**Background**

A rental firm hires out aircraft for filming, mountain rescue and carrying tools or ropes to places without road access. It needs a heavy-lift quadcopter flown through a live video link. Customers land hard, tip units over and return them with bent or chipped parts, so the firm repairs them in its own workshop between hires.

**Goals**

- Carry a 6 kg load slung from two 25 mm webbing straps.
- Hover with that load for 0.085 h (about 5 minutes) on 1,600 W, so that nearly a fifth of the charge is left for landing.
- Weigh no more than 4.5 kg ready to fly without load.
- Keep the propellers out of the pilot camera's picture over a horizontal field of 110°.
- Let the pilot camera and the action camera each be tilted by hand from level to 30° up.
- Let a customer change a propeller in the field with one spanner.
- Let the workshop change a bent arm without soldering.

**Constraints**

- Volume: 400 aircraft a year.
- Build cost: at most 1,600 euros, without battery and cameras.
- It travels ready to fly, with propellers and antennas on, in a crate of 950 × 750 × 240 mm inside.
- It uses the firm's battery packs: eight-cell lithium polymer, 29.6 V, 5,600 mAh, 216 × 54 × 70 mm, 1.1 kg, with a QS8 plug.
- It takes the firm's cameras: a pilot camera 28 mm wide with M2 side screws, and a 150 g action camera with two 3 mm hinge fingers for an M5 bolt.
- It takes the matching video transmitter, 38 × 42 × 14 mm, with M3 threads on a 30.5 mm square, and a 915 MHz receiver with a sleeved dipole antenna 204 mm long, which must stand upright.
- It flies from grass, gravel and dust at −10 to +40 °C, but not in rain.

The designer's answer:

**What 6 kg asks of four rotors**

I budget 3.35 kg for the aircraft. With the load that is 9.35 kg, or 92 N, so each rotor hovers at 23 N. For gusts and climbing I want about twice that and design for 51 N a rotor: 204 N in all, 2.2 times the laden weight.

The pack holds 166 Wh. At 1,600 W for 0.085 h, 136 Wh are used. That power sets the propeller size. A 330 mm disc has 0.0855 m², and the ideal power at 23 N is T^1.5/√(2ρA) = 240 W, or 960 W for four. An overall efficiency of 60% then gives 1,600 W. A 254 mm propeller needs 1.3 times as much and hovers for under 4 minutes.

Bigger propellers run into the crate. With the same gap between discs, 381 mm propellers make the aircraft 781 mm long, which is too much. 356 mm ones give 731 mm, less than 10 mm from each crate wall. I take 330 mm with three blades and 178 mm pitch.

**Keeping the blades out of the picture**

A square frame with a 600 mm motor diagonal would put the front motors 212 mm from the midline. Seen from the pilot camera's lens, the blade circles would then begin about 43° off the axis and leave only 85° clear.

I spread the front arms instead and sweep the rear ones back. The front motors stand 267 mm out and 51 mm behind the lens, so their circles begin 63° off the axis: 126° is clear. The rear motors stand 221 mm out. Front and rear discs pass 22 mm apart, and the swept outline is 864 × 679 mm.

That fits the crate unfolded, so the arms have no folding joints to wear or work loose.

**Battery above, load below**

A battery under the belly would need feet more than 70 mm longer and would take the place of the load straps. It lies on top, under two hook-and-loop straps. The cargo straps cross the bottom plate at 99 mm ahead of and 94 mm behind the midpoint between the motors, so the load pulls within 3 mm of the centre of thrust.

**Flat arms between two plates**

Each arm is clamped between a bottom and a middle plate by two M4 bolts. Carbon laminate is the obvious material. Aluminium plate costs less, carries heat away from the electronics, and shows damage as a bend that workshop staff can see. The cost aim and the repairs decide for aluminium: 7075-T6 for the arms, 6061-T6 for the plates.

Solid arms of 24 × 9 mm would weigh about 0.8 kg for four. I mill pockets from below and leave a 1.2 mm skin and slanting ribs, which brings them to an estimated 0.46 kg, about what solid laminate would weigh.

The rear arm is the worse one. With 51 N at 256 mm from its outer bolt, the weakest section, in the pocket between the bolts, bears about 66 MPa if the bolts alone carry the moment. That is far below the yield of 7075, about 500 MPa, but fatigue at the holes and hard landings are still to be worked out. Stiffness governs: FL³/3EI with 245 mm and about 900 mm⁴ gives 4 mm of rise. An arm 6 mm thick would flex about three times as much.

The top plate, 3 mm thick, stands 26 mm above the middle plate on turned standoffs. The boards lie between.

**Direct-drive motors**

Hover takes 1.1 × 23/51 = 0.50 N m a rotor; the motor is rated for 0.55 N m, with a peak of 1.1 N m at 9,600 rpm. At the mass estimated below, hover takes 0.52 N m, so near the rating that the winding's heat must be calculated. A bought stator wound for 400 rpm/V gives 0.024 N m/A, so the peak needs 46 A of its 50 A. On 29.6 V it would run to 11,800 rpm unloaded. The peak speed takes 24 V; whether the rest covers the drop in pack, leads and winding isn't shown and has to be calculated. No gearbox is needed.

The stator sits on a turned aluminium base with two 686 bearings, 15 mm between centres. The bell is a spoked aluminium cap with a steel ring pressed on and fourteen magnets bonded inside. Frost loosens that fit, since aluminium shrinks more than steel. The 0.09 mm nominal press, less 0.05 mm of tolerance and 0.017 mm of shrinkage at −10 °C, still leaves 0.02 mm.

The propellers are moulded in glass-filled PA6. At 800 of each hand a year, plus the spares that rental use eats up, moulds are justified.

**Current and heat**

Laden hover draws 54 A. At peak the shafts take 4 × 1.1 N m × 1,005 rad/s = 4.4 kW, or 150 A before losses. The QS8 plug carries 110 A, and 300 A in bursts. The main leads have no fuse, because one that opened would drop the aircraft.

The speed controller lies lowest in the board stack. Two gap pads and an aluminium sink lead its heat into the middle plate and on to the arms, under the propellers' wash. The flight controller stands above it on silicone grommets. The video transmitter is screwed flat to the bottom plate, which cools it. Three wires run along each arm under a taped plastic channel. A cable tie clamps the main leads on the capacitors' cradle, so that they don't pull on the board.

**Cameras and antennas**

Two milled cheeks and two cross bars form a cage round the pilot camera. Foam shims, squeezed from 4 to 3 mm, hold its tilt, and an arc slot stops it at 0 and 35°. The action camera sits above, between printed prongs. At full thrust without load the camera is pressed down at 61 m/s², which puts at most 0.44 N m on the hinge. Four friction faces at about 5 mm radius need some 110 N of clamping force once the slots are closed, which is little for an M5 bolt; creep of the printed prongs is to be tested.

The receiver's dipole is 204 mm long. On the roof it would reach 259 mm and miss the crate. I clip it beside the plug holder, with its lower end 10 mm above the ground and its tip at 214 mm.

**Soft feet and printed covers**

Polyurethane guards wrap the arm tips and form the feet, so the parts that strike first in a landing are soft and come off with the motor screws. They are moulded, 800 of each hand a year. Covers, holders and mounts are printed in PA12: at 400 of each, the cost aim rules out a mould for every shape.

**Assembly and repair**

The motors, the cage and the middle plate with its nuts are built first. The arms go between the plates; then come standoffs, motors, transmitter, boards and wiring, followed by tail, cage, covers and top plate. Antennas, action camera, propellers and battery are last.

To change an arm, the workshop removes four motor screws with the guard, peels off the wire channel and undoes two arm bolts. The arm slides out while the motor stays on its wires.

**Check against the brief**

The model that follows is too heavy for the hover asked, and I hold back its release until hover time or load is settled with the buyer.

- **Payload, 6 kg:** thrust is 2.1 times the laden weight with the mass as estimated below, if the propeller gives its 51 N, which is to be measured. The bottom plate's bending under the cargo straps is to be worked out and load-tested.
- **Hover, 0.085 h on 1,600 W:** missed. Even at the 3.35 kg budget it would be met only if a thrust stand confirms the assumed 60%, and I estimate the parts at about 3.8 kg before wiring. Power then rises to about 1,720 W and 136 Wh last 4.8 minutes. The aircraft is over its budget by 0.45 kg and whatever the wiring adds, about as much as all four arms weigh. The hollowed arms and plates can hardly spare that, so I ask the buyer whether a shorter hover, or a load of 5.55 kg less the weight of the wiring, would do.
- **Mass, 4.5 kg:** met on that estimate, which leaves 0.7 kg for wiring; even solid copper would be about 0.4 kg. To be weighed.
- **Crate:** met, 864 × 679 × 214 mm in 950 × 750 × 240 mm.
- **Clear view, 110°:** met, 126°.
- **Tilt, 0 to 30°:** met; the pilot camera reaches 35°, and the action camera about 40° before it touches the battery.
- **Propeller change:** one 13 mm nut. Its torque is to be worked out, and whether a hand holds the bell firmly enough is to be tested.
- **Arm change without soldering:** met.
- **−10 to +40 °C and dust:** the ring keeps 0.02 mm of press in frost, but whether that carries 1.1 N m is to be worked out; cooling, the cold pack and dust are to be tested. The motors have only bearing shields and varnish.
- **Grass and gravel:** not shown. The blades turn 47 mm and the arm bolts' heads sit 6 mm above the ground; the buyer must say how tall the grass is, and the feet may have to grow.
- **Firm's pack, cameras and transmitter:** met; QS8 socket, 28 mm between the camera shims, 3.3 mm hinge slots, 30.5 mm hole square.
- **Cost:** not costed; to be done before release. Aluminium plate and printed covers serve it.

Other weak spots stay open. The bottom plate is only 9 mm above the ground, so the load must hang on a line and be set down first, which the buyer has yet to accept. Rotor thrust passes through the O-ring under the lower bearing, so the bell may lift slightly at full power; if tests show it, a fitted steel shim must replace the O-ring. The frame's lowest vibration is estimated at 26 Hz, in twist, and the flight controller must be tuned round it; if that fails, the middle plate needs a wider waist.

design.py (build123d, millimetres) builds the pieces and their assembly, and ends with product, the parts list, where each made piece names the folder of its shop programs. Its other words: bodies: what moves as one, the first standing still; joins: how the copies of a body hold; joints: a tree, each at 0 in the pose drawn; stops: copies that meet at the end of a range; cables: drawn only; order: each copy with the way it comes from, and how far; show: about six seconds of the product at work; carries: the load of its use; yearly: how many are made in a year; spec: the ratings, loads, sizes and flows of such a product; drives: what moves each axis; tools: tool points with their payload; balances: it walks, flies, swims or balances; tolerances: datums, sizes and fits that matter, by piece. Part 1 of 3:

FILE: design.py
"""GHC 13 heavy-lift FPV quadcopter. X points to the aircraft's left, Y to its tail, Z up from its feet."""

from math import atan, cos, degrees, hypot, pi, radians, sin, sqrt, tan

from build123d import *


# ---------------------------------------------------------------- layout
# The front arms are spread and the rear arms swept back.
FRONT_MOTOR, REAR_MOTOR = (267, -174.5), (221, 174.5)
FRONT_SWEEP, REAR_SWEEP = -10, 47
PLATE_T, ARM_T, TOP_T, BODY_GAP = 4, 9, 3, 26
BOTTOM_Z = 9
ARM_Z = BOTTOM_Z + PLATE_T
MID_Z = ARM_Z + ARM_T
DECK_Z = MID_Z + PLATE_T
TOP_Z = DECK_Z + BODY_GAP
ROOF_Z = TOP_Z + TOP_T
M2_CLEAR, M3_CLEAR, M4_CLEAR, M5_CLEAR = 2.4, 3.2, 4.3, 5.3
M3_SINK_D, M3_TAP_DRILL, TAP_RUNOUT = 6.8, 2.5, 1.5
TAPPING_D, TAPPING_L, TAPPING_PILOT, TAPPING_DEPTH = 2.9, 13, 2.3, 12
CORNER_R, PRINT_PLAY = 2, 0.3

# ---------------------------------------------------------------- arms: X runs outward, from the motor's axis
ARM_W, ROOT_GAP = 24, 0.1
ARM_PAD = [(-34, -ARM_W / 2), (-12, -19), (10, -19), (17, -13), (20, -2), (28, 8), (28, 15), (14, 19), (-12, 19), (-34, ARM_W / 2)]
FRONT_BOLTS, REAR_BOLTS = (-256, -220), (-290, -256)
FRONT_FINGER, REAR_FINGER = -206, -245
MOTOR_PCD, SHAFT_RELIEF_D = 30, 11  # motor mount: four M4 on a 30 mm circle
FRONT_WIRE_COVER, REAR_WIRE_COVER = (-184, -42), (-220, -42)
WIRE_COVER_W, WIRE_COVER_H, WIRE_COVER_WALL = 13, 5.5, 1.5
LEAD_SLEEVE, LEAD_SLEEVE_SIZE, LEAD_SLEEVE_WALL = (-40, -28), (10.6, 4.4), 0.7
# Arms and plates are hollowed from below, to the weight of carbon laminate
SKIN, POCKET_R, ARM_RIB = 1.2, 2.5, 2.2
FRONT_CELLS, REAR_CELLS, CELLS_END, CELL_HALF = (-202, 5), (-241, 6), -31, (5, 9.2)  # start and count; half the width at the root and at the tip
PAD_POCKET = [(-29, 10), (-15.5, 14.5), (-15.5, 6), (-6, 6), (-6, 16.5), (6, 16.5), (6, 6), (15.5, 6)]
CLAMP_POCKET_W, BOLT_LAND = 15, 6
REAR_ROOT_POCKET = [(-296, -9.2), (-296, 9.2), (-310, 9.2), (-330, -9.2)]

# ---------------------------------------------------------------- plates
PRESS_NUT_HOLE, ARM_WASHER_T = 5.4, 0.8
STACK_Y, STACK_PITCH = -81, 30.5  # board stack: 30.5 mm square, M3
STANDOFF_D, STANDOFF_THREAD = 6, 9
SHORT_POST = (14, -149)
LONG_POSTS = [(18.5, 2), (20, 78), (19, 112)]
TOP_HALF, TOP_TAIL, TAIL_HALF = 26.5, 121, 24
TOP_EDGE = [(19, -212), (24, -207), (24, -126), (TOP_HALF, -114), (TOP_HALF, TOP_TAIL)]
REAR_FLANK = [(25.5, 56), (28.5, 63), (28.5, 119)]
BOTTOM_NOSE, BOTTOM_WAIST, BOTTOM_TAIL = [(20, -157)], 31, [*REAR_FLANK, (TAIL_HALF, 126), (TAIL_HALF, 142), (16, 150)]
MID_NOSE, MID_WAIST, MID_TAIL = [(14, -187), (18, -190), (25, -183), (25, -168), (23, -160)], 26, [(12, -19)]
WAIST_Y, FRONT_FINGER_ROOTS, REAR_FINGER_ROOTS, FINGER_TIP = (-104, -64), (-240, -234), (-283, -272), 5
WAIST_R = 25
CARGO_Y, CARGO_WAY = (-99, 94), (26, 3)  # two 25 mm cargo straps pass straight across the bottom plate
# Halves of the windows and pockets on the centre line, and pockets that lie on both sides
BOTTOM_WINDOWS = [[(15, -153), (19, -144), (7, -139)], [(11, -31), (13, -8)]]
BOTTOM_POCKETS = [[(9, -4), (9, 18), (11, 22), (11, 70), (14.5, 74), (14.5, 84)], [(23, 86), (23, 106), (13.5, 108), (13.5, 118), (20, 120), (20, 127)],
                  [(14.5, 129), (14.5, 147)]]
BOTTOM_SIDE_POCKETS = [[(1, -122), (28, -119), (25, -104), (25, -85), (1, -85)], [(1, -83), (25, -83), (25, -62), (28, -48), (17, -44), (14, -34), (1, -34)]]
MID_WINDOWS = [[(14, -184), (14, -157), (8.5, -153), (8.5, -141)], [(7, -43), (15, -31), (15, -23.5)]]
MID_POCKETS = [[(24, -119), (21, -102), (10, -102), (10, -90.5), (21, -90.5), (21, -71.5), (10, -71.5), (10, -60), (20, -60), (21, -48)]]
TOP_WINDOWS, TOP_WINDOW_W = [(-207, -186), (-180, -156), (-142, -117), (-104, -60), (-55, -5), (9, 38), (43, 71), (85, 97)], (28, 36)  # ahead of the battery and under it
LEAD_NOTCH = (23, 102.5)

# ---------------------------------------------------------------- motor, size 4314: Z from the arm's upper face
BASE_D, BASE_H, SCALLOP_AT, SCALLOP_R = 42, 5.5, 19.5, 9.5
STATOR_D, STATOR_BORE, STATOR_Z, STATOR_H, SLOTS = 43, 17, 9, 14, 12
STATOR_TOP = STATOR_Z + STATOR_H
STATOR_SEAT_D, STATOR_STEP_D, BASE_BORE = STATOR_BORE - 0.05, 19, 11.5
YOKE_R, TOOTH_W, TOOTH_TIP_R, TOOTH_TIP_ANGLE, COIL_OVERHANG = 11, 3.4, 20.2, 24, 2.2
BEARING_BORE, BEARING_D, BEARING_W = 6, 13, 5  # 686ZZ, class P5
BEARING_Z = (3, STATOR_TOP - BEARING_W)
BEARING_GAP = BEARING_Z[1] - BEARING_Z[0] - BEARING_W
BEARING_SPACER_D, BEARING_SPACER_BORE, BEARING_SPACER_COLLAR, BEARING_SPACER_MOUTH = 8, 6.1, (11, 2), 0.3
BELL_D, RING_Z, RING_TOP = 52, 6, 24.5
RING_WALL, RING_LEAD_IN = 2.2, 0.6  # the wall carries the magnets' flux below the steel's knee
RING_BORE = BELL_D - 2 * RING_WALL
AIR_GAP, POLES, MAGNET_W, MAGNET_Z = 0.25, 14, 8.4, 8.5
SPIGOT_BORE, SPIGOT_Z, MAGNET_SLOT_W = 44.4, 21.5, MAGNET_W + 0.1
CAP_HUB_D, CAP_HUB_Z, CAP_RECESS_D, CAP_RECESS_Z, CAP_TOP = 16, 25, 41, 26.2, 30
CAP_CROWN = [(BELL_D / 2, 25.3), (24, 27.4), (20.5, 29), (11, CAP_TOP)]
SPOKES, SPOKE_W, WINDOW_RADII = 6, 4, (11.5, 20)
PRESS, RING_PRESS = 0.04, 0.09  # the cap holds the shaft while the lock nut is run on, and grips the ring in frost
LEAD_IN, BEARING_SEAT_D = 0.4, BEARING_D - 0.01
SERRATIONS, SERRATION_DEPTH, SERRATION_RADII = 30, 0.4, (6.5, 15)  # the nut draws the propeller's hub onto their ridges
SHAFT_D, SHAFT_TOP, SHAFT_PITCH, COLLAR_D, COLLAR_Z = 8, 53, 1.25, 11, 23.4
SHAFT_END, JOURNAL_D, PROP_SEAT_D = 2.2, BEARING_BORE - 0.01, SHAFT_D - 0.03  # the journal is ground to a sliding fit in the bearings
RELIEF_D, RELIEF_Z, SHAFT_THREAD_Z, SHAFT_TAP_DEPTH = 6.2, 35, 37.5, 8
SHAFT_WASHER_T, NUT_FLANGE_D, NUT_H = 0.8, 17.9, 11.4  # ISO 7043 M8

# ---------------------------------------------------------------- propeller, 13 x 7 x 3
PROP_D, PROP_PITCH, BLADES = 330, 178, 3
HUB_D, HUB_H, HUB_BORE, HUB_FLOOR = 28, 8, SHAFT_D, 3.5
HUB_RIBS, HUB_RIB_W, HUB_POCKET_RADII = 6, 2.4, (6.8, 11.6)  # the pockets also take the balancing putty
BLADE_EDGE, BLADE_CAMBER = 0.8, 0.04
# The sections' centres lie on a line that rises by the ratio of thrust to centrifugal pull, so that the two leave no bending.
# radius, chord, steepest angle, thickness, sweep, height of the trailing edge
BLADE_ROWS = [(8, 20, 8, 5.6, -1.4, 1.8), (16, 21, 14, 5.2, -1.4, 0.6), (25, 22, 22, 4.3, -1.2, -1), (36, 26, 28, 3.4, -1.2, -2.9), (52, 32, 30, 2.7, -1, -4.3),
              (75, 34, 30, 2.4, -1, -1.9), (100, 31, 30, 2, -1, 1.1), (125, 25, 30, 1.7, -1.5, 3.9),
              (145, 19, 30, 1.4, -3, 6.1), (157, 13.5, 30, 1.3, -4.5, 7.5), (PROP_D / 2, 6, 30, 1.1, -6, 8.8)]

# ---------------------------------------------------------------- motor guard: Z from the arm's lower face
GUARD_WALL, GUARD_H, GUARD_FLOOR, GUARD_SKIRT, GUARD_WALL_FROM = 2.8, 8, 2.2, 3.5, -6
GUARD_OUTLINE = [(-19, -8), (-8, -19), *ARM_PAD[2:-2], (-8, 19), (-19, 8)]
GUARD_PLAY, GUARD_DRAFT = 0.2, 1.5
SPACER_D, SPACER_L = 6, 2  # the motor screws clamp through these, and squeeze the guard by a tenth
DRAIN_D = 3.4  # lets rain out, and a key in to the shaft screw
SKID_X, SKID_SIZE, FOOT_X, FOOT_SIZE, GUARD_BORE_D = -1, (38, 30), -5, (12, 12), 8.4
# The skid is cored out by two crossed pockets: height, middle, length, width
SKID_CORES = [[(0, -1.5, 30, 8.4), (-2.5, -1.5, 29.6, 8), (-10, -4.5, 9, 7.4)], [(0, 0, 8.4, 24), (-2.5, 0, 8, 23.6), (-7.5, -0.4, 6.6, 12)]]

# ---------------------------------------------------------------- nose cage: outlines as (Y, Z)
CHEEK_X, CHEEK_T, LOBE_T = 17, 6, 3
CHEEK_OUTLINE = [(-235, 7), (-199, 7), (-190, DECK_Z), (-171, DECK_Z), (-171, 32), (-178, 34), (-178, 43), (-173, 46),
                 (-158, 46), (-158, TOP_Z), (-213, TOP_Z), (-218, 58), (-224, 57), (-230, 46), (-228, 21), (-235, 15)]
CHEEK_WINDOW = [(-224, 13), (-203, 13), (-195, 30), (-186, 34), (-190, 45), (-206, 45), (-207, 32), (-213, 26), (-223, 26)]
CHEEK_RECESS = [(-223.5, 28.5), (-213, 28.5), (-209.5, 33), (-209, 44), (-217, 48), (-225, 44)]
CROSS_BARS = [(-230, 11.5), (-183, 41)]
CHEEK_TOP_SCREWS, CHEEK_FOOT_SCREW, CHEEK_THREAD = (-202, -165), -175, 9

# ---------------------------------------------------------------- pilot camera, 28 mm size with M2 side screws
PILOT_PIVOT, PILOT_TILT, PILOT_RANGE = (-214, 41), 15, (0, 35)
PILOT_W, PILOT_LOCK_R, PILOT_THREAD = 28, 8, 5
PILOT_SCREWS = [(0, 0), (0, -PILOT_LOCK_R)]
PILOT_BACK, PILOT_FRONT, PILOT_SPAN, PILOT_LENS_Z = 13, -5, (-15, 9), -3
WAVE_WASHER_T = 0.5
SHIM_T, SHIM_HOLE = 4, 3  # sponge, squeezed by a quarter: a finger tilts the camera

# ---------------------------------------------------------------- action camera: standard finger hinge, 3 mm fingers, 15 round, M5
ACTION_PIVOT, ACTION_TILT, ACTION_RANGE = (-188, 73), 25, (-63, 41)
ACTION_W, ACTION_FRONT, ACTION_BACK, ACTION_LOW, ACTION_HIGH = 106, -17, 24, 11, 86
FINGER_T, FINGER_X, FINGER_R, FINGER_SLOT = 3, 3.15, 7.5, 3.3
PRONG_HALF, PRONG_FOOT, CAMERA_BASE_T, HINGE_NUT = 12, (-16, 18), 3, (5, 8, 4.7)
NUT_RIB_D, NUT_CRUSH = 1.6, 0.1
CAMERA_BASE_EDGE = [(24, -197), (17, -190), (17, -177), (24, -171), (24, -159)]
LENS_COVER, SCREEN = ((5, 53), (38, ACTION_HIGH)), ((-44, -5), (39, 76))
LENS_OUT, LENS_RIM, GLASS_T = 8, 3, 0.8
SHELL_WALL, SHELL_FRONT, SHELL_DEPTH, SHELL_END, SHELL_PLAY = 1.5, 4, 14, 20, 0.05
RIBS, RIB_PITCH, RIB_GAP, RIB_MIDDLE = 15, 4.4, 1.8, -15
MICROPHONE_AT, SHUTTER_AT, DOOR_Y, DOOR_INSET = (25, 31), (-25, 4), 2, 7
DOOR_W, SEAM_W, RIB_WRAP = 35, 0.8, 0.7

# ---------------------------------------------------------------- side covers: outer face as (X, Y)
COVER_FACE = [(25, -170), (25.5, -126), (31, -98), (31, -68), (26.5, -46), (25.5, -34), *REAR_FLANK]
COVER_WALL, SLEEVE_D, SLEEVE_BORE = 1.6, 9.8, STANDOFF_D + 2 * PRINT_PLAY
COVER_TOP = TOP_Z - PRINT_PLAY  # the top plate bears on the standoffs alone
COVER_RING, RING_SQUEEZE = (STANDOFF_D, 2), 0.45  # an O-ring on each sleeve lets the top plate hold the cover down
SLEEVE_TOP = TOP_Z - COVER_RING[1] + RING_SQUEEZE
USB_WINDOW = (17, 8)
BOSS_AT, BOSS_D, BOSS_H, INTAKE_AT, INTAKE, GRILLE_AT, GRILLE_PITCH = (-80, 24), 21, 1.5, (41, 18), (29, 6), (38, 34), (9, 6)
SLASHES = [((11, 34), 30, 4.5, 42), ((89, 24), 14, 2, 50), ((102, 31), 14, 2, 50)]  # middle, length, width, slant
ARM_NOTCHES, WIRE_NOTCHES, WIRE_NOTCH_TOP = [(-171, -103), (-63, -12)], [(-137, -112), (-49, -25)], 37.5

# ---------------------------------------------------------------- battery and its plug
BATTERY_SIZE, BATTERY_Y, PAD_SIZE, PAD_T = (54, 216, 70), -6, (52, 212), 2
PAD_KEY_HOLE = 7.5  # over the top plate's screws
BATTERY_Z = ROOF_Z + PAD_T
BATTERY_TOP = BATTERY_Z + BATTERY_SIZE[2]
STRAP_Y, STRAP_W, STRAP_T = (-59, 54), 25, 2
HOLDER_HALF, HOLDER_Y, HOLDER_TOP, HOLDER_WALL, HOLDER_FLOOR, HOLDER_ROOF = 27.5, (103, 122), 125, 2, 3, 4.5
LINER_WALL, PLUG_GRIP, HOLDER_ROOF_BACK, KEY_HOLE_D = 1.5, 0.03, 116, 6.6
PLUG_AT, PLUG_PINS, PLUG_BODY, PLUG_SCREWS = (3, 135), 17, (33, 15), 42  # QS8 socket with a flange
SOCKET_Z, SOCKET_FLANGE, SOCKET_DEPTH, SOCKET_CUPS, SOCKET_BOSS, PLUG_H, PLUG_ENGAGED = 102, 2, 16, 5, 9, 20, 12
PLUG_Z = SOCKET_Z + SOCKET_FLANGE
BALANCE_AT, BALANCE_SIZE, BALANCE_SUNK, BALANCE_PITCH = (2, 110), (24.8, 5.7, 10), 3, 2.5  # JST XH, nine ways
DIPOLE_AT, DIPOLE_LUGS, LUG_T, DIPOLE_NECK_D = (39, 109), (77, HOLDER_TOP - 4), 4, 5
CLIP_THROAT, CLIP_SLIT = 4.4, (8, 3.4)  # the slit lets the clip's arms spring
DIPOLE_ENDS = (BOTTOM_Z + 1, 214)  # the lower end stays above the belly, out of the ground's way
DIPOLE_Z = (DIPOLE_LUGS[0] + LUG_T + DIPOLE_LUGS[1]) / 2

# ---------------------------------------------------------------- tail
TAIL_WALL, TAIL_FRONT, TAIL_BRIDGE_Z, LEAD_HOLE = 3, 119.5, 37, (12, 15)
TAIL_EAR = [(TAIL_FRONT, ARM_Z), (153, ARM_Z), (168, 20), (177, 32), (174, 39), (148, 39), (TAIL_FRONT, 45)]
TAIL_SCREWS, TAIL_EYE, TRAY_FRONT = [(149, 19), (160, 22)], (165, 32.5), 144
TRAY_SIDE = [(TRAY_FRONT + 0.3, ARM_Z + 0.5), (153, ARM_Z + 0.5), (167.5, 20.5), (176, 32), (173.5, 39), (TRAY_FRONT + 0.3, 39)]
TAIL_FOOT, TAIL_FOOT_SIZE = (19.5, 134), (9, 8, 13)  # screwed to the bottom plate
TRAY_WALL = 2
SMA_AT, SMA_RISE, SMA_SPLAY, SMA_HOLE, SMA_WALL = (10.5, 136, 43), 40.5, 13, 6.5, 3  # SMA bulkhead: 1/4-36, in a hole of 6.5 at least
ANTENNA_L, SMA_NUT = 210, (6.35, 8, 2)
GPS_SIZE, GPS_AT = (22, 22, 6), (0, 160, 36)

# ---------------------------------------------------------------- electronics
BOARD_T, GROMMET_HOLE, GROMMET_D, GROMMET_SHORT, GROMMET_LONG = 1.6, 4.2, 6.2, 2.2, 3.2  # the grommets as squeezed
GROMMET_H = GROMMET_SHORT + BOARD_T + GROMMET_LONG
STACK_NUT = (3, 5.5, 2.4)
STACK_Z = DECK_Z + STACK_NUT[2]
ESC_T = 2
ESC_Z = STACK_Z + GROMMET_SHORT - (ESC_T - BOARD_T) / 2
FC_Z = STACK_Z + GROMMET_H + GROMMET_LONG
USB_Z = FC_Z + BOARD_T + 1.6
ESC_HALF, ESC_END, ESC_NOSE, ESC_TAB = 23.5, 45.5, (9, -49.5), (22, 71.5)
PHASE_PADS_X, PHASE_PADS_Y, PHASE_HOLE = (8.9, 14.7, 20.5), 31.5, 2.5
BATTERY_PAD, BATTERY_HOLE = (7.5, 66), 5
# The transistors' heat goes through a gap pad and the sink into the middle plate, and on into the arms under the rotors.
SINK_T, SINK_ROWS, SINK_CORNER, SINK_RAIL, SINK_RELIEF, SINK_NUT_HOLE, GAP_PAD_T = 2.28, (20, 42.5), 6.5, (10, 20.5), (5.5, 6), 6.8, 2
FC_HALF, FC_FRONT, FC_BACK = 23, -25, 27
FC_SOCKETS = {"video": -13.5, "buzzer": -4.5, "receiver": 3.5, "satellite": 13.5}
VTX_Y, VTX_SIZE = 46, (38, 42, 14)
CAPACITOR_Y, CAPACITOR_D, CAPACITOR_L, TIE_W, TIE_T = 10, 10, 20, 3.6, 1
CRADLE_L, CRADLE_WALL, CRADLE_BORE = 14, 1.2, CAPACITOR_D + PRINT_PLAY
CRADLE_PITCH = CRADLE_BORE + CRADLE_WALL
CRADLE_W = 2 * CRADLE_PITCH + CRADLE_WALL
PHASE_D, LEAD_D, CORE_D, LEAD_X = 2.8, 6.5, 1, 3.4
RECEIVER_AT, BUZZER_AT = (4, 74.5), (0, 122)
RECEIVER_SIZE, BUZZER_SIZE, SOUNDER_D, SOUNDER_H = (18, 12, 4), (14, 24, 5), 12, 12

BELOW = (Align.CENTER, Align.CENTER, Align.MAX)
ABOVE = (Align.CENTER, Align.CENTER, Align.MIN)
SIDES = (1, -1)


# ================================================================ helpers
def both_sides(points):
    return [(side * x, y) for x, y in points for side in SIDES]


def symmetric(half):
    """The closed outline of which half is the side with X above 0."""
    return half + [(-x, y) for x, y in reversed(half) if x]


def on_arm(motor, sweep, along, across=0):
    """A point of a left arm, in the aircraft's X and Y."""
    a = radians(sweep)
    return motor[0] + along * cos(a) - across * sin(a), motor[1] + along * sin(a) + across * cos(a)


def on_front_arm(along, across=0):
    return on_arm(FRONT_MOTOR, FRONT_SWEEP, along, across)


def on_rear_arm(along, across=0):
    return on_arm(REAR_MOTOR, REAR_SWEEP, along, across)


def square(pitch, y=0):
    return both_sides([(pitch / 2, y - pitch / 2), (pitch / 2, y + pitch / 2)])


def rounded(points, radius=CORNER_R):
    with BuildSketch(mode=Mode.PRIVATE) as outline:
        Polygon(*points, align=None)
        fillet(outline.vertices(), radius)
    return outline.sketch


def turned(profile):
    """A body of revolution about Z, from (radius, height) points."""
    with BuildPart(mode=Mode.PRIVATE) as body:
        with BuildSketch(Plane.XZ):
            Polygon(*profile, align=None)
        revolve(axis=Axis.Z)
    return body.part


def blind_m3(depth):
    """A tapped blind hole that runs down from Z = 0, with the core hole's run-out and point."""
    core, floor = M3_TAP_DRILL / 2, -depth - TAP_RUNOUT
    return turned([(0, 0), (1.5, 0), (1.5, -depth), (core, -depth), (core, floor), (0, floor - 0.6 * core)])


def block(xs, ys, zs):
    """A box between two values on each axis."""
    (x0, x1), (y0, y1), (z0, z1) = sorted(xs), sorted(ys), sorted(zs)
    return Solid.make_box(x1 - x0, y1 - y0, z1 - z0, Plane((x0, y0, z0)))


ARM_BOLTS = both_sides([on_front_arm(s) for s in FRONT_BOLTS] + [on_rear_arm(s) for s in REAR_BOLTS])
MOTOR_HOLES = square(MOTOR_PCD / sqrt(2))
STACK_HOLES, VTX_HOLES = square(STACK_PITCH, STACK_Y), square(STACK_PITCH, VTX_Y)
CHEEK_MIDDLE = CHEEK_X + CHEEK_T / 2
NOSE_HOLES = both_sides([(CHEEK_MIDDLE, y) for y in CHEEK_TOP_SCREWS])
MID_SUNK_HOLES = STACK_HOLES + both_sides([SHORT_POST, (CHEEK_MIDDLE, CHEEK_FOOT_SCREW)])
COVER_POSTS = [SHORT_POST] + LONG_POSTS[:2]
TOP_SUNK_HOLES = both_sides(COVER_POSTS)
TIE_X = (CRADLE_W + TIE_T) / 2
CAPACITORS = square(CRADLE_PITCH, ARM_Z + CRADLE_W / 2)


# ================================================================ frame
def arm_cells(start, count):
    """Pockets that widen toward the tip, between ribs that slant left and right and take the twist."""
    half = lambda s: CELL_HALF[0] + (CELL_HALF[1] - CELL_HALF[0]) * (s - start) / (CELLS_END - start)

    def rib(k, face):
        s, slant = start + (CELLS_END - start) * k / count, (-1) ** k * (0 < k < count)
        ends = [(s + side * slant * half(s) + face * abs(slant) * ARM_RIB / 2, side) for side in SIDES]
        return [(x, side * half(x)) for x, side in ends]

    return [rib(k, 1) + rib(k + 1, -1)[::-1] for k in range(count)]


def between_bolts(bolts, width):
    near, far = bolts[0] + BOLT_LAND, bolts[1] - BOLT_LAND
    return [(near, -width / 2), (far, -width / 2), (far, width / 2), (near, width / 2)]


def hollows(outlines):
    with BuildSketch(mode=Mode.PRIVATE) as sketch:
        for points in outlines:
            add(rounded(points, POCKET_R))
    return sketch.sketch


def arm(motor, sweep, bolts, horn, pockets):
    """A left arm. Its root is mitred to meet its twin. horn: the side on which its tip runs out."""
    root = lambda across: (ROOT_GAP - motor[0] + across * sin(radians(sweep))) / cos(radians(sweep))
    with BuildPart() as part:
        with BuildSketch():
            add(rounded([(root(ARM_W / 2), ARM_W / 2), (root(-ARM_W / 2), -ARM_W / 2)] + [(x, horn * y) for x, y in ARM_PAD[::horn]], 3))
        extrude(amount=ARM_T)
        with Locations(*MOTOR_HOLES, *[(s, 0) for s in bolts]):
            Hole(M4_CLEAR / 2)
        Hole(SHAFT_RELIEF_D / 2)
        pad = PAD_POCKET + [(x, -y) for x, y in reversed(PAD_POCKET)]
        extrude(hollows([*pockets, pad, between_bolts(bolts, CLAMP_POCKET_W)]), amount=ARM_T - SKIN, dir=(0, 0, 1), mode=Mode.SUBTRACT)
    return part.part


def make_front_arm():
    return arm(FRONT_MOTOR, FRONT_SWEEP, FRONT_BOLTS, -1, arm_cells(*FRONT_CELLS))


def make_rear_arm():
    return arm(REAR_MOTOR, REAR_SWEEP, REAR_BOLTS, 1, [*arm_cells(*REAR_CELLS), REAR_ROOT_POCKET])


def make_right_front_arm():
    return mirror(make_front_arm(), Plane.XZ)


def make_right_rear_arm():
    return mirror(make_rear_arm(), Plane.XZ)


def clamp_fingers(waist):
    """The edge of a plate from the front arm's finger to the rear arm's."""
    edge, tip = ARM_W / 2, FINGER_TIP
    finger = lambda end, roots: [(roots[0], -edge), (end - tip, -edge), (end, tip - edge), (end, edge - tip), (end - tip, edge), (roots[1], edge)]
    return ([on_front_arm(*p) for p in finger(FRONT_FINGER, FRONT_FINGER_ROOTS)] + [(waist, y) for y in WAIST_Y]
            + [on_rear_arm(*p) for p in finger(REAR_FINGER, REAR_FINGER_ROOTS)])


def plate_pockets(centred, lateral=()):
    """Those on the centre line, those on both sides, and one between the bolts of each arm."""
    fingers = [[on(*p) for p in between_bolts(bolts, CLAMP_POCKET_W)] for on, bolts in ((on_front_arm, FRONT_BOLTS), (on_rear_arm, REAR_BOLTS))]
    return hollows([*map(symmetric, centred), *([(side * x, y) for x, y in points] for points in [*fingers, *lateral] for side in SIDES)])


def make_bottom_plate():
    """Its flat upper face spreads the video transmitter's heat."""
    with BuildPart() as part:
        with BuildSketch():
            add(rounded(symmetric(BOTTOM_NOSE + clamp_fingers(BOTTOM_WAIST) + BOTTOM_TAIL), 3))
            add(hollows(map(symmetric, BOTTOM_WINDOWS)), mode=Mode.SUBTRACT)
        extrude(amount=PLATE_T)
        with Locations(*ARM_BOLTS, *both_sides([(TIE_X, CAPACITOR_Y)]), *STACK_HOLES):  # the last let a key hold the stack screws
            Hole(M4_CLEAR / 2)
        with Locations(*both_sides(LONG_POSTS + [TAIL_FOOT]), *VTX_HOLES):
            Hole(M3_CLEAR / 2)
        extrude(plate_pockets(BOTTOM_POCKETS, BOTTOM_SIDE_POCKETS), amount=PLATE_T - SKIN, dir=(0, 0, 1), mode=Mode.SUBTRACT)
    return part.part


def make_middle_plate():
    with BuildPart() as part:
        with BuildSketch():
            Polygon(*symmetric(MID_NOSE + clamp_fingers(MID_WAIST) + MID_TAIL), align=None)
            fillet(vertices().filter_by(lambda v: round(v.Y) not in WAIST_Y), POCKET_R)
            fillet(vertices().filter_by(lambda v: round(v.Y) in WAIST_Y), WAIST_R)  # the waist takes the twist between front and rear arms
            add(hollows(map(symmetric, MID_WINDOWS)), mode=Mode.SUBTRACT)
        extrude(amount=PLATE_T)
        with Locations(*ARM_BOLTS):
            Hole(PRESS_NUT_HOLE / 2)
        with Locations(Plane.XY.rotated((0, 180, 0))), Locations(*MID_SUNK_HOLES):
            CounterSinkHole(M3_CLEAR / 2, M3_SINK_D / 2, counter_sink_angle=90)
        extrude(plate_pockets(MID_POCKETS), amount=PLATE_T - SKIN, dir=(0, 0, 1), mode=Mode.SUBTRACT)
    return part.part


def top_windows(spans):
    with BuildSketch(mode=Mode.PRIVATE) as windows:
        for front, back in spans:
            with Locations((0, (front + back) / 2)):
                RectangleRounded(TOP_WINDOW_W[abs(front - BATTERY_Y) < BATTERY_SIZE[1] / 2], back - front, 4)
    return windows.sketch


def make_top_plate():
    notch_w, notch_y = LEAD_NOTCH
    with BuildPart() as part:
        with BuildSketch():
            add(rounded(symmetric(TOP_EDGE + [(notch_w / 2, TOP_TAIL), (notch_w / 2, notch_y)]), 3))
            add(top_windows(TOP_WINDOWS), mode=Mode.SUBTRACT)
        extrude(amount=TOP_T)
        with Locations(*NOSE_HOLES, *both_sides(LONG_POSTS[2:])):
            Hole(M3_CLEAR / 2)
        with Locations(*[(x, y, TOP_T) for x, y in TOP_SUNK_HOLES]):
            CounterSinkHole(M3_CLEAR / 2, M3_SINK_D / 2, counter_sink_angle=90)
    return part.part


def post(length):
    """A round spacer, tapped M3 at both ends."""
    with BuildPart() as part:
        Cylinder(STANDOFF_D / 2, length, align=ABOVE)
        chamfer(part.edges().filter_by(GeomType.CIRCLE), 0.3)
        with Locations((0, 0, length), Location((0, 0, 0), (180, 0, 0))):
            add(blind_m3(STANDOFF_THREAD), mode=Mode.SUBTRACT)
    return part.part


def make_short_standoff():
    return post(BODY_GAP)


def make_long_standoff():
    return post(TOP_Z - ARM_Z)


def make_cross_bar():
    return post(2 * CHEEK_X)


def wire_cover_section():
    w, h, t = WIRE_COVER_W / 2, WIRE_COVER_H, WIRE_COVER_WALL
    return symmetric([(w - t - 0.6, h - t), (w - t, h - t - 0.6), (w - t, 0), (w, 0), (w, h - 1.5), (w - 1.5, h)])


def wire_cover(ends):
    with BuildPart() as part:
        with BuildSketch(Plane.YZ.offset(ends[0])):
            Polygon(*wire_cover_section(), align=None)
        extrude(amount=ends[1] - ends[0], dir=(1, 0, 0))
    return part.part


def make_front_wire_cover():
    return wire_cover(FRONT_WIRE_COVER)


def make_rear_wire_cover():
    return wire_cover(REAR_WIRE_COVER)


def guard_section(z, grow):
    """The tip of the arm's pad, grown by so much."""
    with BuildSketch(mode=Mode.PRIVATE) as pad:
        Polygon(*GUARD_OUTLINE, align=None)
        offset(amount=grow, kind=Kind.INTERSECTION)
    return Pos(0, 0, z) * pad.sketch


def make_left_hand_guard():
    slope, outside = tan(radians(GUARD_DRAFT)), GUARD_PLAY + GUARD_WALL
    with BuildPart() as part:
        loft([guard_section(-GUARD_SKIRT, outside - 0.1), guard_section(-GUARD_FLOOR, outside),
              guard_section(GUARD_H, outside - slope * (GUARD_H + GUARD_FLOOR))], ruled=True)
        loft([guard_section(0, GUARD_PLAY), guard_section(GUARD_H, GUARD_PLAY + slope * GUARD_H)], ruled=True, mode=Mode.SUBTRACT)
        with BuildSketch(Plane.XZ):  # the wall is open toward the body
            Polygon((-40, 0), (GUARD_WALL_FROM - 1, 0), (GUARD_WALL_FROM, GUARD_H), (-40, GUARD_H), align=None)
        extrude(amount=40, both=True, mode=Mode.SUBTRACT)
        with BuildSketch(Plane.XY.offset(-GUARD_SKIRT)):  # landing skid
            with Locations((SKID_X, 0)):
                RectangleRounded(*SKID_SIZE, 9)
        with BuildSketch(Plane.XY.offset(-ARM_Z)):
            with Locations((FOOT_X, 0)):
                RectangleRounded(*FOOT_SIZE, 3)
        loft(ruled=True)
        for rows in SKID_CORES:
            for z, x, length, width in rows:
                with BuildSketch(Plane((x, 0, z))):
                    RectangleRounded(length, width, 3)
            loft(ruled=True, mode=Mode.SUBTRACT)
        with Locations(*[(x, y, -GUARD_FLOOR) for x, y in MOTOR_HOLES]):
            Cone(GUARD_BORE_D / 2 + slope * ARM_Z, GUARD_BORE_D / 2, ARM_Z, align=BELOW, mode=Mode.SUBTRACT)
            Hole(SPACER_D / 2)
        Hole(DRAIN_D / 2)
    return part.part


def make_right_hand_guard():
    return mirror(make_left_hand_guard(), Plane.XZ)


# ================================================================ motor and propeller
def base_outside():
    return [(BASE_D / 2 - 0.5, 0), (BASE_D / 2, 0.5), (BASE_D / 2, BASE_H - 0.5), (BASE_D / 2 - 0.5, BASE_H), (STATOR_STEP_D / 2, BASE_H),
            (STATOR_STEP_D / 2, STATOR_Z), (STATOR_SEAT_D / 2, STATOR_Z), (STATOR_SEAT_D / 2, STATOR_TOP - 0.4), (STATOR_SEAT_D / 2 - 0.4, STATOR_TOP)]


def make_motor_base():
    seat, lower, upper = BEARING_SEAT_D / 2, BEARING_Z[0] + BEARING_W, BEARING_Z[1]
    with BuildPart() as part:
        add(turned(base_outside() + [(seat + 0.3, STATOR_TOP), (seat, STATOR_TOP - 0.3), (seat, upper), (BASE_BORE / 2, upper),
                                     (BASE_BORE / 2, lower), (seat, lower), (seat, 0.3), (seat + 0.3, 0)]))
        with PolarLocations(SCALLOP_AT, 4):
            Cylinder(SCALLOP_R, BASE_H, align=ABOVE, mode=Mode.SUBTRACT)
        with Locations(*MOTOR_HOLES):
            Hole(2)
    return part.part


def cap_outside():
    spigot = (RING_BORE + RING_PRESS) / 2
    return [(spigot - 0.3, SPIGOT_Z), (spigot, SPIGOT_Z + 0.5), (spigot, RING_TOP), (BELL_D / 2, RING_TOP)] + CAP_CROWN


def make_bell_cap():
    bore = SHAFT_D / 2
    with BuildPart() as part:
        add(turned(cap_outside() + [(bore, CAP_TOP), (bore, CAP_HUB_Z + LEAD_IN), (bore + LEAD_IN, CAP_HUB_Z),
                                    (SPIGOT_BORE / 2, CAP_HUB_Z), (SPIGOT_BORE / 2, SPIGOT_Z)]))
        with BuildSketch(Plane.XY.offset(CAP_HUB_Z)):  # room for the coils
            Circle(CAP_RECESS_D / 2)
            Circle(CAP_HUB_D / 2, mode=Mode.SUBTRACT)
        extrude(amount=CAP_RECESS_Z - CAP_HUB_Z, mode=Mode.SUBTRACT)
        extrude(cap_windows(), amount=CAP_TOP, mode=Mode.SUBTRACT)
        with Locations((0, 0, STATOR_TOP)), PolarLocations(RING_BORE / 2, POLES):  # the fingers that are left space the magnets
            Box(8, MAGNET_SLOT_W, 2, align=BELOW, mode=Mode.SUBTRACT)
        near, far = SERRATION_RADII
        with Locations((0, 0, CAP_TOP)), PolarLocations((near + far) / 2, SERRATIONS):
            Box(far - near, SERRATION_DEPTH * sqrt(2), SERRATION_DEPTH * sqrt(2), rotation=(45, 0, 0), mode=Mode.SUBTRACT)
    return part.part


def cap_windows():
    with BuildSketch(mode=Mode.PRIVATE) as windows:
        Circle(WINDOW_RADII[1] - 0.2)
        Circle(WINDOW_RADII[0], mode=Mode.SUBTRACT)
        with PolarLocations(BELL_D / 4, SPOKES, start_angle=180 / SPOKES):
            Rectangle(BELL_D / 2, SPOKE_W, mode=Mode.SUBTRACT)
        fillet(windows.vertices(), CORNER_R)
    return windows.sketch


def make_rotor_ring():
    """The land under the magnets takes the balancing putty."""
    with BuildPart() as part:
        with Locations((0, 0, RING_Z)):
            Cylinder(BELL_D / 2, RING_TOP - RING_Z, align=ABOVE)
        Hole(RING_BORE / 2, depth=RING_TOP)
        mouth = part.edges().filter_by(GeomType.CIRCLE).group_by(Axis.Z)[0].sort_by(SortBy.RADIUS)[0]  # where the magnets go in
        chamfer(part.edges().filter_by(GeomType.CIRCLE) - [mouth], 0.3)
        chamfer(mouth, RING_LEAD_IN)
    return part.part


def make_motor_shaft():
    r, journal = SHAFT_D / 2, JOURNAL_D / 2
    with BuildPart() as part:
        add(turned([(0, SHAFT_END), (journal - 0.3, SHAFT_END), (journal, SHAFT_END + 0.3), (journal, STATOR_TOP), (r, STATOR_TOP),
                    (r, COLLAR_Z), (COLLAR_D / 2, COLLAR_Z), (COLLAR_D / 2, CAP_HUB_Z), (r + PRESS / 2, CAP_HUB_Z), (r + PRESS / 2, CAP_TOP),
                    (PROP_SEAT_D / 2, CAP_TOP), (PROP_SEAT_D / 2, RELIEF_Z), (RELIEF_D / 2, RELIEF_Z), (RELIEF_D / 2, SHAFT_THREAD_Z),
                    (r, SHAFT_THREAD_Z), (r, SHAFT_TOP - 1), (r - 1, SHAFT_TOP), (0, SHAFT_TOP)]))
        with Locations(Location((0, 0, SHAFT_END), (180, 0, 0))):
            add(blind_m3(SHAFT_TAP_DEPTH), mode=Mode.SUBTRACT)
    return part.part


def make_bearing_spacer():
    """Between the bearings' inner rings. Its collar centres it in the base until the shaft is in."""
    collar_d, collar_w = BEARING_SPACER_COLLAR
    with BuildPart() as part:
        Cylinder(BEARING_SPACER_D / 2, BEARING_GAP, align=ABOVE)
        with Locations((0, 0, BEARING_GAP / 2)):
            Cylinder(collar_d / 2, collar_w)
        Hole(BEARING_SPACER_BORE / 2)
        chamfer(part.edges().filter_by(GeomType.CIRCLE).group_by(SortBy.RADIUS)[0], BEARING_SPACER_MOUTH)
    return part.part


def make_stator_core():
    with BuildPart() as part:
        with BuildSketch(Plane.XY.offset(STATOR_Z)):
            Circle(STATOR_D / 2)
            Circle(TOOTH_TIP_R, mode=Mode.SUBTRACT)
            with PolarLocations(STATOR_D / 2, SLOTS, start_angle=180 / SLOTS):
                Rectangle(6, STATOR_D / 2 * radians(360 / SLOTS - TOOTH_TIP_ANGLE), mode=Mode.SUBTRACT)
            with PolarLocations((YOKE_R + TOOTH_TIP_R) / 2, SLOTS):
                Rectangle(TOOTH_TIP_R - YOKE_R + 1, TOOTH_W)
            Circle(YOKE_R)
            Circle(STATOR_BORE / 2, mode=Mode.SUBTRACT)
        extrude(amount=STATOR_H)
    return part.part


def make_stator_winding():
    """Twelve coils, and the ring of jumpers at their lower ends."""
    middle, height = STATOR_Z + STATOR_H / 2, STATOR_H + 2 * COIL_OVERHANG
    with BuildPart() as coil:
        for r, width in ((YOKE_R + 0.4, 5.8), (TOOTH_TIP_R - 0.8, 8.6)):
            with BuildSketch(Plane.YZ.offset(r)), Locations((0, middle)):
                RectangleRounded(width, height, 2.2)
        loft(ruled=True)
        with Locations((0, 0, middle)):
            Box(STATOR_D, TOOTH_W, STATOR_H, mode=Mode.SUBTRACT)
    with BuildPart() as part:
        with PolarLocations(0, SLOTS):
            add(coil.part)
        low = STATOR_Z - COIL_OVERHANG
        add(turned([(10.2, low + 0.3), (12.6, low + 0.3), (12.6, low + 1.6), (10.2, low + 1.6)]))
    return part.part


def make_magnet():
    with BuildPart() as part:
        with BuildSketch(Plane.XY.offset(MAGNET_Z)):
            Circle(RING_BORE / 2 - 0.02)
            Circle(STATOR_D / 2 + AIR_GAP, mode=Mode.SUBTRACT)
            Rectangle(BELL_D, MAGNET_W, align=(Align.MIN, Align.CENTER), mode=Mode.INTERSECT)
        extrude(amount=STATOR_TOP - MAGNET_Z)
    return part.part


def blade_point(row, share, side=0):
    """A point of a blade's section: share 0 is the leading edge, 1 the trailing edge; side 1 is the back, -1 the face, 0 the mean line."""
    r, chord, steepest, thickness, sweep, height = row
    angle = min(atan(PROP_PITCH / (2 * pi * r)), radians(steepest))
    fullness = 2.6 * sqrt(share) * (1 - share) if 0 < share < 1 else 0
    mean = height + (1 - share) * chord * sin(angle) + 4 * BLADE_CAMBER * chord * share * (1 - share)
    return r, sweep + (0.5 - share) * chord * cos(angle), mean + side * (BLADE_EDGE + (thickness - BLADE_EDGE) * fullness) / 2


BLADE_SHARES = (0, 0.08, 0.2, 0.35, 0.5, 0.75, 1)


def make_anticlockwise_propeller():
    sections = []
    for row in BLADE_ROWS:
        with BuildLine() as section:
            back, face = (Spline([blade_point(row, share, side) for share in BLADE_SHARES]) for side in SIDES)
            Line(back @ 0, face @ 0)
            Line(back @ 1, face @ 1)
        sections.append(section.wire())
    blade = Solid.make_loft(sections)
    with BuildPart() as part:
        add(turned([(0, 0), (HUB_D / 2 - 0.1, 0), (HUB_D / 2, HUB_H / 2), (HUB_D / 2 - 0.1, HUB_H), (0, HUB_H)]))
        with PolarLocations(0, BLADES):
            add(blade)
        with BuildSketch(Plane.XY.offset(HUB_H)):
            Circle(HUB_POCKET_RADII[1])
            Circle(HUB_POCKET_RADII[0], mode=Mode.SUBTRACT)
            with PolarLocations(HUB_D / 4, HUB_RIBS):
                Rectangle(HUB_D / 2, HUB_RIB_W, mode=Mode.SUBTRACT)
            fillet(vertices(), 1)
        extrude(amount=HUB_FLOOR - HUB_H, taper=1, mode=Mode.SUBTRACT)
        Hole(HUB_BORE / 2, depth=HUB_H)
    return part.part


def make_clockwise_propeller():
    return mirror(make_anticlockwise_propeller(), Plane.XZ)


# ================================================================ nose
def lock_point(tilt):
    """Where the pilot camera's lock screw stands at a tilt, as (Y, Z)."""
    return PILOT_PIVOT[0] - PILOT_LOCK_R * sin(radians(tilt)), PILOT_PIVOT[1] - PILOT_LOCK_R * cos(radians(tilt))


def lock_slot():
    """Its ends meet the lock screw at the ends of the camera's range."""
    play = degrees((M2_CLEAR - 2) / 2 / PILOT_LOCK_R)
    low, high = PILOT_RANGE[0] + play, PILOT_RANGE[1] - play
    with BuildSketch(mode=Mode.PRIVATE) as slot:
        SlotArc(Edge.make_three_point_arc(lock_point(low), lock_point((low + high) / 2), lock_point(high)), M2_CLEAR)
    return slot.sketch


def make_left_cheek():
    inside, outside = Plane.YZ.offset(CHEEK_X), Plane.YZ.offset(CHEEK_X + CHEEK_T)
    with BuildPart() as part:
        with BuildSketch(inside):
            add(rounded(CHEEK_OUTLINE))
            add(rounded(CHEEK_WINDOW), mode=Mode.SUBTRACT)
            add(lock_slot(), mode=Mode.SUBTRACT)
            with Locations(PILOT_PIVOT):
                Circle(M2_CLEAR / 2, mode=Mode.SUBTRACT)
            with Locations(*CROSS_BARS):
                Circle(M3_CLEAR / 2, mode=Mode.SUBTRACT)
        extrude(amount=CHEEK_T, dir=(1, 0, 0))
        with BuildSketch(outside):
            add(rounded(CHEEK_RECESS))
        extrude(amount=CHEEK_T - LOBE_T, dir=(-1, 0, 0), mode=Mode.SUBTRACT)
        with Locations(*[(CHEEK_MIDDLE, y, TOP_Z) for y in CHEEK_TOP_SCREWS]):
            Cylinder(1.5, CHEEK_THREAD, align=BELOW, mode=Mode.SUBTRACT)
        with Locations((CHEEK_MIDDLE, CHEEK_FOOT_SCREW, DECK_Z)):
            Cylinder(1.5, CHEEK_THREAD, align=ABOVE, mode=Mode.SUBTRACT)
    return part.part


def make_right_cheek():
    return mirror(make_left_cheek(), Plane.YZ)


def make_pilot_camera():
    """About its pivot, looking along -Y."""
    with BuildPart() as part:
        add(block((-PILOT_W / 2, PILOT_W / 2), (PILOT_FRONT, PILOT_BACK), PILOT_SPAN))
        chamfer(part.edges().filter_by(Axis.Y), 2)
        with Locations(Location((0, PILOT_FRONT, PILOT_LENS_Z), (90, 0, 0))):
            add(turned([(0, 0), (11.5, 0), (11.5, 5.5), (10.5, 6.5), (9, 6.5), (8.5, 5.5), (5, 6.2), (0, 6.5)]))
        add(block((-4, 4), (-1, 9), (PILOT_SPAN[0] - 4, PILOT_SPAN[0])))  # chin
        for side in SIDES:
            with Locations(*[Location((side * PILOT_W / 2, 0, z), (0, side * 90, 0)) for _, z in PILOT_SCREWS]):
                Cylinder(1, PILOT_THREAD, align=BELOW, mode=Mode.SUBTRACT)
    return part.part

def make_camera_shim():
    with BuildPart() as part:
        with BuildSketch():
            SlotCenterToCenter(PILOT_LOCK_R, 9)
            with GridLocations(PILOT_LOCK_R, 0, 2, 1):
                Circle(SHIM_HOLE / 2, mode=Mode.SUBTRACT)
        extrude(amount=SHIM_T)
    return part.part


def make_camera_base():
    y, z = ACTION_PIVOT
    deck = ROOF_Z + CAMERA_BASE_T
    with BuildPart() as part:
        with BuildSketch(Plane.XY.offset(ROOF_Z)):
            add(rounded(symmetric(TOP_EDGE[:2] + CAMERA_BASE_EDGE), 3))
        extrude(amount=CAMERA_BASE_T)
        with BuildSketch(Plane.YZ):
            with Locations((y, z)):
                Circle(FINGER_R)
            Polygon(*[(y + end, deck) for end in PRONG_FOOT], (y + FINGER_R, z - 6), (y + FINGER_R, z), (y - FINGER_R, z), align=None)
        extrude(amount=PRONG_HALF, both=True)
        with Locations(*[(side * FINGER_X, y, deck + 2) for side in SIDES]):
            Box(FINGER_SLOT, 40, 30, align=ABOVE, mode=Mode.SUBTRACT)
        with BuildSketch(Plane.YZ), Locations((y, z)):
            Circle((M5_CLEAR + PRINT_PLAY) / 2)
        extrude(amount=PRONG_HALF, both=True, mode=Mode.SUBTRACT)
        with BuildSketch(Plane.YZ.offset(-PRONG_HALF)), Locations((y, z)):  # pocket for the M5 nut
            RegularPolygon(HINGE_NUT[1] / 2 + PRINT_PLAY / 2, 6, major_radius=False, rotation=90)
        extrude(amount=HINGE_NUT[2], mode=Mode.SUBTRACT)
        with BuildSketch(Plane.YZ.offset(NUT_RIB_D / 2 - PRONG_HALF)), Locations((y, z)):  # ribs that the nut crushes, so that it stays without the bolt
            with PolarLocations((HINGE_NUT[1] + NUT_RIB_D) / 2 - NUT_CRUSH, 6):
                Circle(NUT_RIB_D / 2)
        extrude(amount=HINGE_NUT[2] - NUT_RIB_D / 2)
        with Locations(*[(x, y, deck) for x, y in NOSE_HOLES]):
            Hole((M3_CLEAR + PRINT_PLAY) / 2)
    return part.part


def face_patch(spans, radius, grow=0):
    """A rounded rectangle on the action camera's front, from its spans along X and Z."""
    (x0, x1), (z0, z1) = spans
    return Pos((x0 + x1) / 2, (z0 + z1) / 2) * RectangleRounded(x1 - x0 + 2 * grow, z1 - z0 + 2 * grow, radius + grow, mode=Mode.PRIVATE)


def make_action_camera():
    """About its hinge, looking along -Y."""
    front, half, middle = Plane.XZ.offset(-ACTION_FRONT), ACTION_W / 2, (ACTION_LOW + ACTION_HIGH) / 2
    with BuildPart() as part:
        with BuildSketch(front):
            add(face_patch(((-half, half), (ACTION_LOW, ACTION_HIGH)), 7))
        extrude(amount=ACTION_FRONT - ACTION_BACK)
        fillet(part.faces().sort_by(Axis.Y)[-1].edges(), 3)
        with BuildSketch(front):
            add(face_patch(LENS_COVER, 7))
        extrude(amount=LENS_OUT)
        chamfer(part.faces().sort_by(Axis.Y)[0].edges(), 1.5)
        with BuildSketch(front.offset(LENS_OUT)):
            add(face_patch(LENS_COVER, 7, -LENS_RIM))
        with BuildSketch(front):
            add(face_patch(SCREEN, 2, -0.5))
            with Locations(MICROPHONE_AT):
                SlotOverall(6, 3)
        extrude(amount=-GLASS_T, mode=Mode.SUBTRACT)
        with BuildSketch(Plane.YZ.offset(half)):  # the door's seams, and the mode button's
            with Locations((DOOR_Y, ACTION_LOW + DOOR_INSET), (DOOR_Y, ACTION_HIGH - DOOR_INSET)):
                Rectangle(DOOR_W, 2.4)
            with Locations((DOOR_Y, middle)), GridLocations(DOOR_W - SEAM_W, 0, 2, 1):
                Rectangle(SEAM_W, ACTION_HIGH - ACTION_LOW - 2 * DOOR_INSET)
            with Locations((DOOR_Y, middle)):
                RectangleRounded(17, 17, 4)
                RectangleRounded(15.5, 15.5, 3.3, mode=Mode.SUBTRACT)
        extrude(amount=-2, mode=Mode.SUBTRACT)
        with BuildSketch(Plane.XY.offset(ACTION_HIGH)), Locations(SHUTTER_AT):
            RectangleRounded(20, 16, 4)  # shutter button
        extrude(amount=1)
        for side in SIDES:
            with BuildSketch(Plane.YZ.offset(side * FINGER_X)):
                Circle(FINGER_R)
                Rectangle(2 * FINGER_R, ACTION_LOW, align=(Align.CENTER, Align.MIN))
                Circle(M5_CLEAR / 2, mode=Mode.SUBTRACT)
            extrude(amount=FINGER_T / 2, both=True)
    return part.part


def pane(spans, radius, grow, out):
    with BuildPart() as part:
        with BuildSketch(Plane.XZ.offset(out - ACTION_FRONT)):
            add(face_patch(spans, radius, grow))
        extrude(amount=-GLASS_T)
    return part.part


def make_lens_window():
    return pane(LENS_COVER, 7, -LENS_RIM, LENS_OUT)


def make_front_screen():
    return pane(SCREEN, 2, -0.5, 0)


def make_action_camera_front():
    """The ribbed shell round the screen."""
    front, half = Plane.XZ.offset(-ACTION_FRONT), ACTION_W / 2
    case = ((-half, half), (ACTION_LOW, ACTION_HIGH))
    with BuildPart() as part:
        with BuildSketch(front.offset(SHELL_FRONT)):
            add(face_patch(case, 7, SHELL_WALL))
        extrude(amount=-SHELL_DEPTH)
        fillet(part.faces().sort_by(Axis.Y)[0].edges(), 2.5)
        with BuildSketch(front):
            add(face_patch(case, 7, SHELL_PLAY))
        extrude(amount=-SHELL_DEPTH, mode=Mode.SUBTRACT)
        with BuildSketch(front):
            add(face_patch(LENS_COVER, 7, SHELL_PLAY))
            add(face_patch(SCREEN, 2))
        extrude(amount=SHELL_FRONT, mode=Mode.SUBTRACT)
        add(block((SHELL_END, ACTION_W), (-30, 30), (0, 100)), mode=Mode.SUBTRACT)
        with BuildSketch(front.offset(SHELL_FRONT)), Locations((RIB_MIDDLE, (ACTION_LOW + ACTION_HIGH) / 2)), GridLocations(RIB_PITCH, 0, RIBS, 1):
            Rectangle(RIB_GAP, ACTION_HIGH)
        extrude(amount=-SHELL_WALL, mode=Mode.SUBTRACT)
        with Locations(*[(RIB_MIDDLE, ACTION_FRONT, z) for z in (ACTION_LOW - SHELL_WALL, ACTION_HIGH + SHELL_WALL)]), GridLocations(RIB_PITCH, 0, RIBS, 1):
            Box(RIB_GAP, 2 * SHELL_DEPTH, 2 * RIB_WRAP, mode=Mode.SUBTRACT)  # the ribs run on over top and bottom
    return part.part


# ================================================================ covers, holder and tail
def cover_body(inset):
    """What lies inside the left cover's outer face, less the inset; it leans in to the top plate."""
    with BuildPart(mode=Mode.PRIVATE) as body:
        with BuildSketch(Plane.XY.offset(ARM_Z)):
            Polygon(*[(x - inset, y) for x, y in COVER_FACE], (0, COVER_FACE[-1][1]), (0, COVER_FACE[0][1]), align=None)
        extrude(amount=COVER_TOP - ARM_Z)
        with BuildSketch(Plane.XZ):
            edge = TOP_HALF - 1.4 * inset
            Polygon((edge, TOP_Z), (edge + 12, TOP_Z - 10), (edge + 12, TOP_Z), align=None)
        extrude(amount=200, both=True, mode=Mode.SUBTRACT)
    return body.part


def make_left_cover():
    bulge, far = max(x for x, y in COVER_FACE), (0, 40)
    with BuildPart() as part:
        add(cover_body(0) - cover_body(COVER_WALL))
        for (x, y), floor in zip(COVER_POSTS, (DECK_Z + PRINT_PLAY, ARM_Z, ARM_Z)):
            wall = next(a for a, b in reversed(COVER_FACE) if b < y) - 1
            with BuildSketch(Plane.XY.offset(floor)), Locations((x, y)):
                Circle(SLEEVE_D / 2)
                Rectangle(wall - x, 3, align=(Align.MIN, Align.CENTER))
                Circle(SLEEVE_BORE / 2, mode=Mode.SUBTRACT)
            extrude(amount=SLEEVE_TOP - floor)
        with BuildSketch(Plane.YZ.offset(bulge)), Locations(BOSS_AT):
            Circle(BOSS_D / 2)
        extrude(amount=BOSS_H)
        with BuildSketch(Plane.YZ.offset(20)):
            with Locations((STACK_Y, USB_Z)):
                RectangleRounded(*USB_WINDOW, 3)
            with Locations(INTAKE_AT):
                RectangleRounded(*INTAKE, 1.5)
            with Locations(GRILLE_AT), GridLocations(*GRILLE_PITCH, 3, 2):
                SlotOverall(6, 2)
            for middle, length, width, slant in SLASHES:
                with Locations(middle):
                    SlotOverall(length, width, rotation=slant)
        extrude(amount=20, mode=Mode.SUBTRACT)
        for ys, zs in (*((ys, (0, DECK_Z + PRINT_PLAY)) for ys in ARM_NOTCHES), *((ys, (0, WIRE_NOTCH_TOP)) for ys in WIRE_NOTCHES),
                       *(((y - CARGO_WAY[0] / 2, y + CARGO_WAY[0] / 2), (0, ARM_Z + CARGO_WAY[1])) for y in CARGO_Y),
                       *(((y - STRAP_W / 2 - 0.5, y + STRAP_W / 2 + 0.5), (TOP_Z - STRAP_T - 0.5, TOP_Z)) for y in STRAP_Y)):
            add(block(far, ys, zs), mode=Mode.SUBTRACT)
    return part.part


def make_right_cover():
    return mirror(make_left_cover(), Plane.YZ)


def make_battery_pad():
    with BuildPart() as part:
        with BuildSketch():
            RectangleRounded(*PAD_SIZE, 6)
            with Locations((0, -BATTERY_Y)):
                add(top_windows(TOP_WINDOWS[3:]), mode=Mode.SUBTRACT)
            with Locations(*[(x, y - BATTERY_Y) for x, y in both_sides(LONG_POSTS[:2])]):
                Circle(PAD_KEY_HOLE / 2, mode=Mode.SUBTRACT)
        extrude(amount=PAD_T)
    return part.part


PLUG_HOLES = [(PLUG_AT[0] + side * PLUG_SCREWS / 2, PLUG_AT[1]) for side in SIDES]
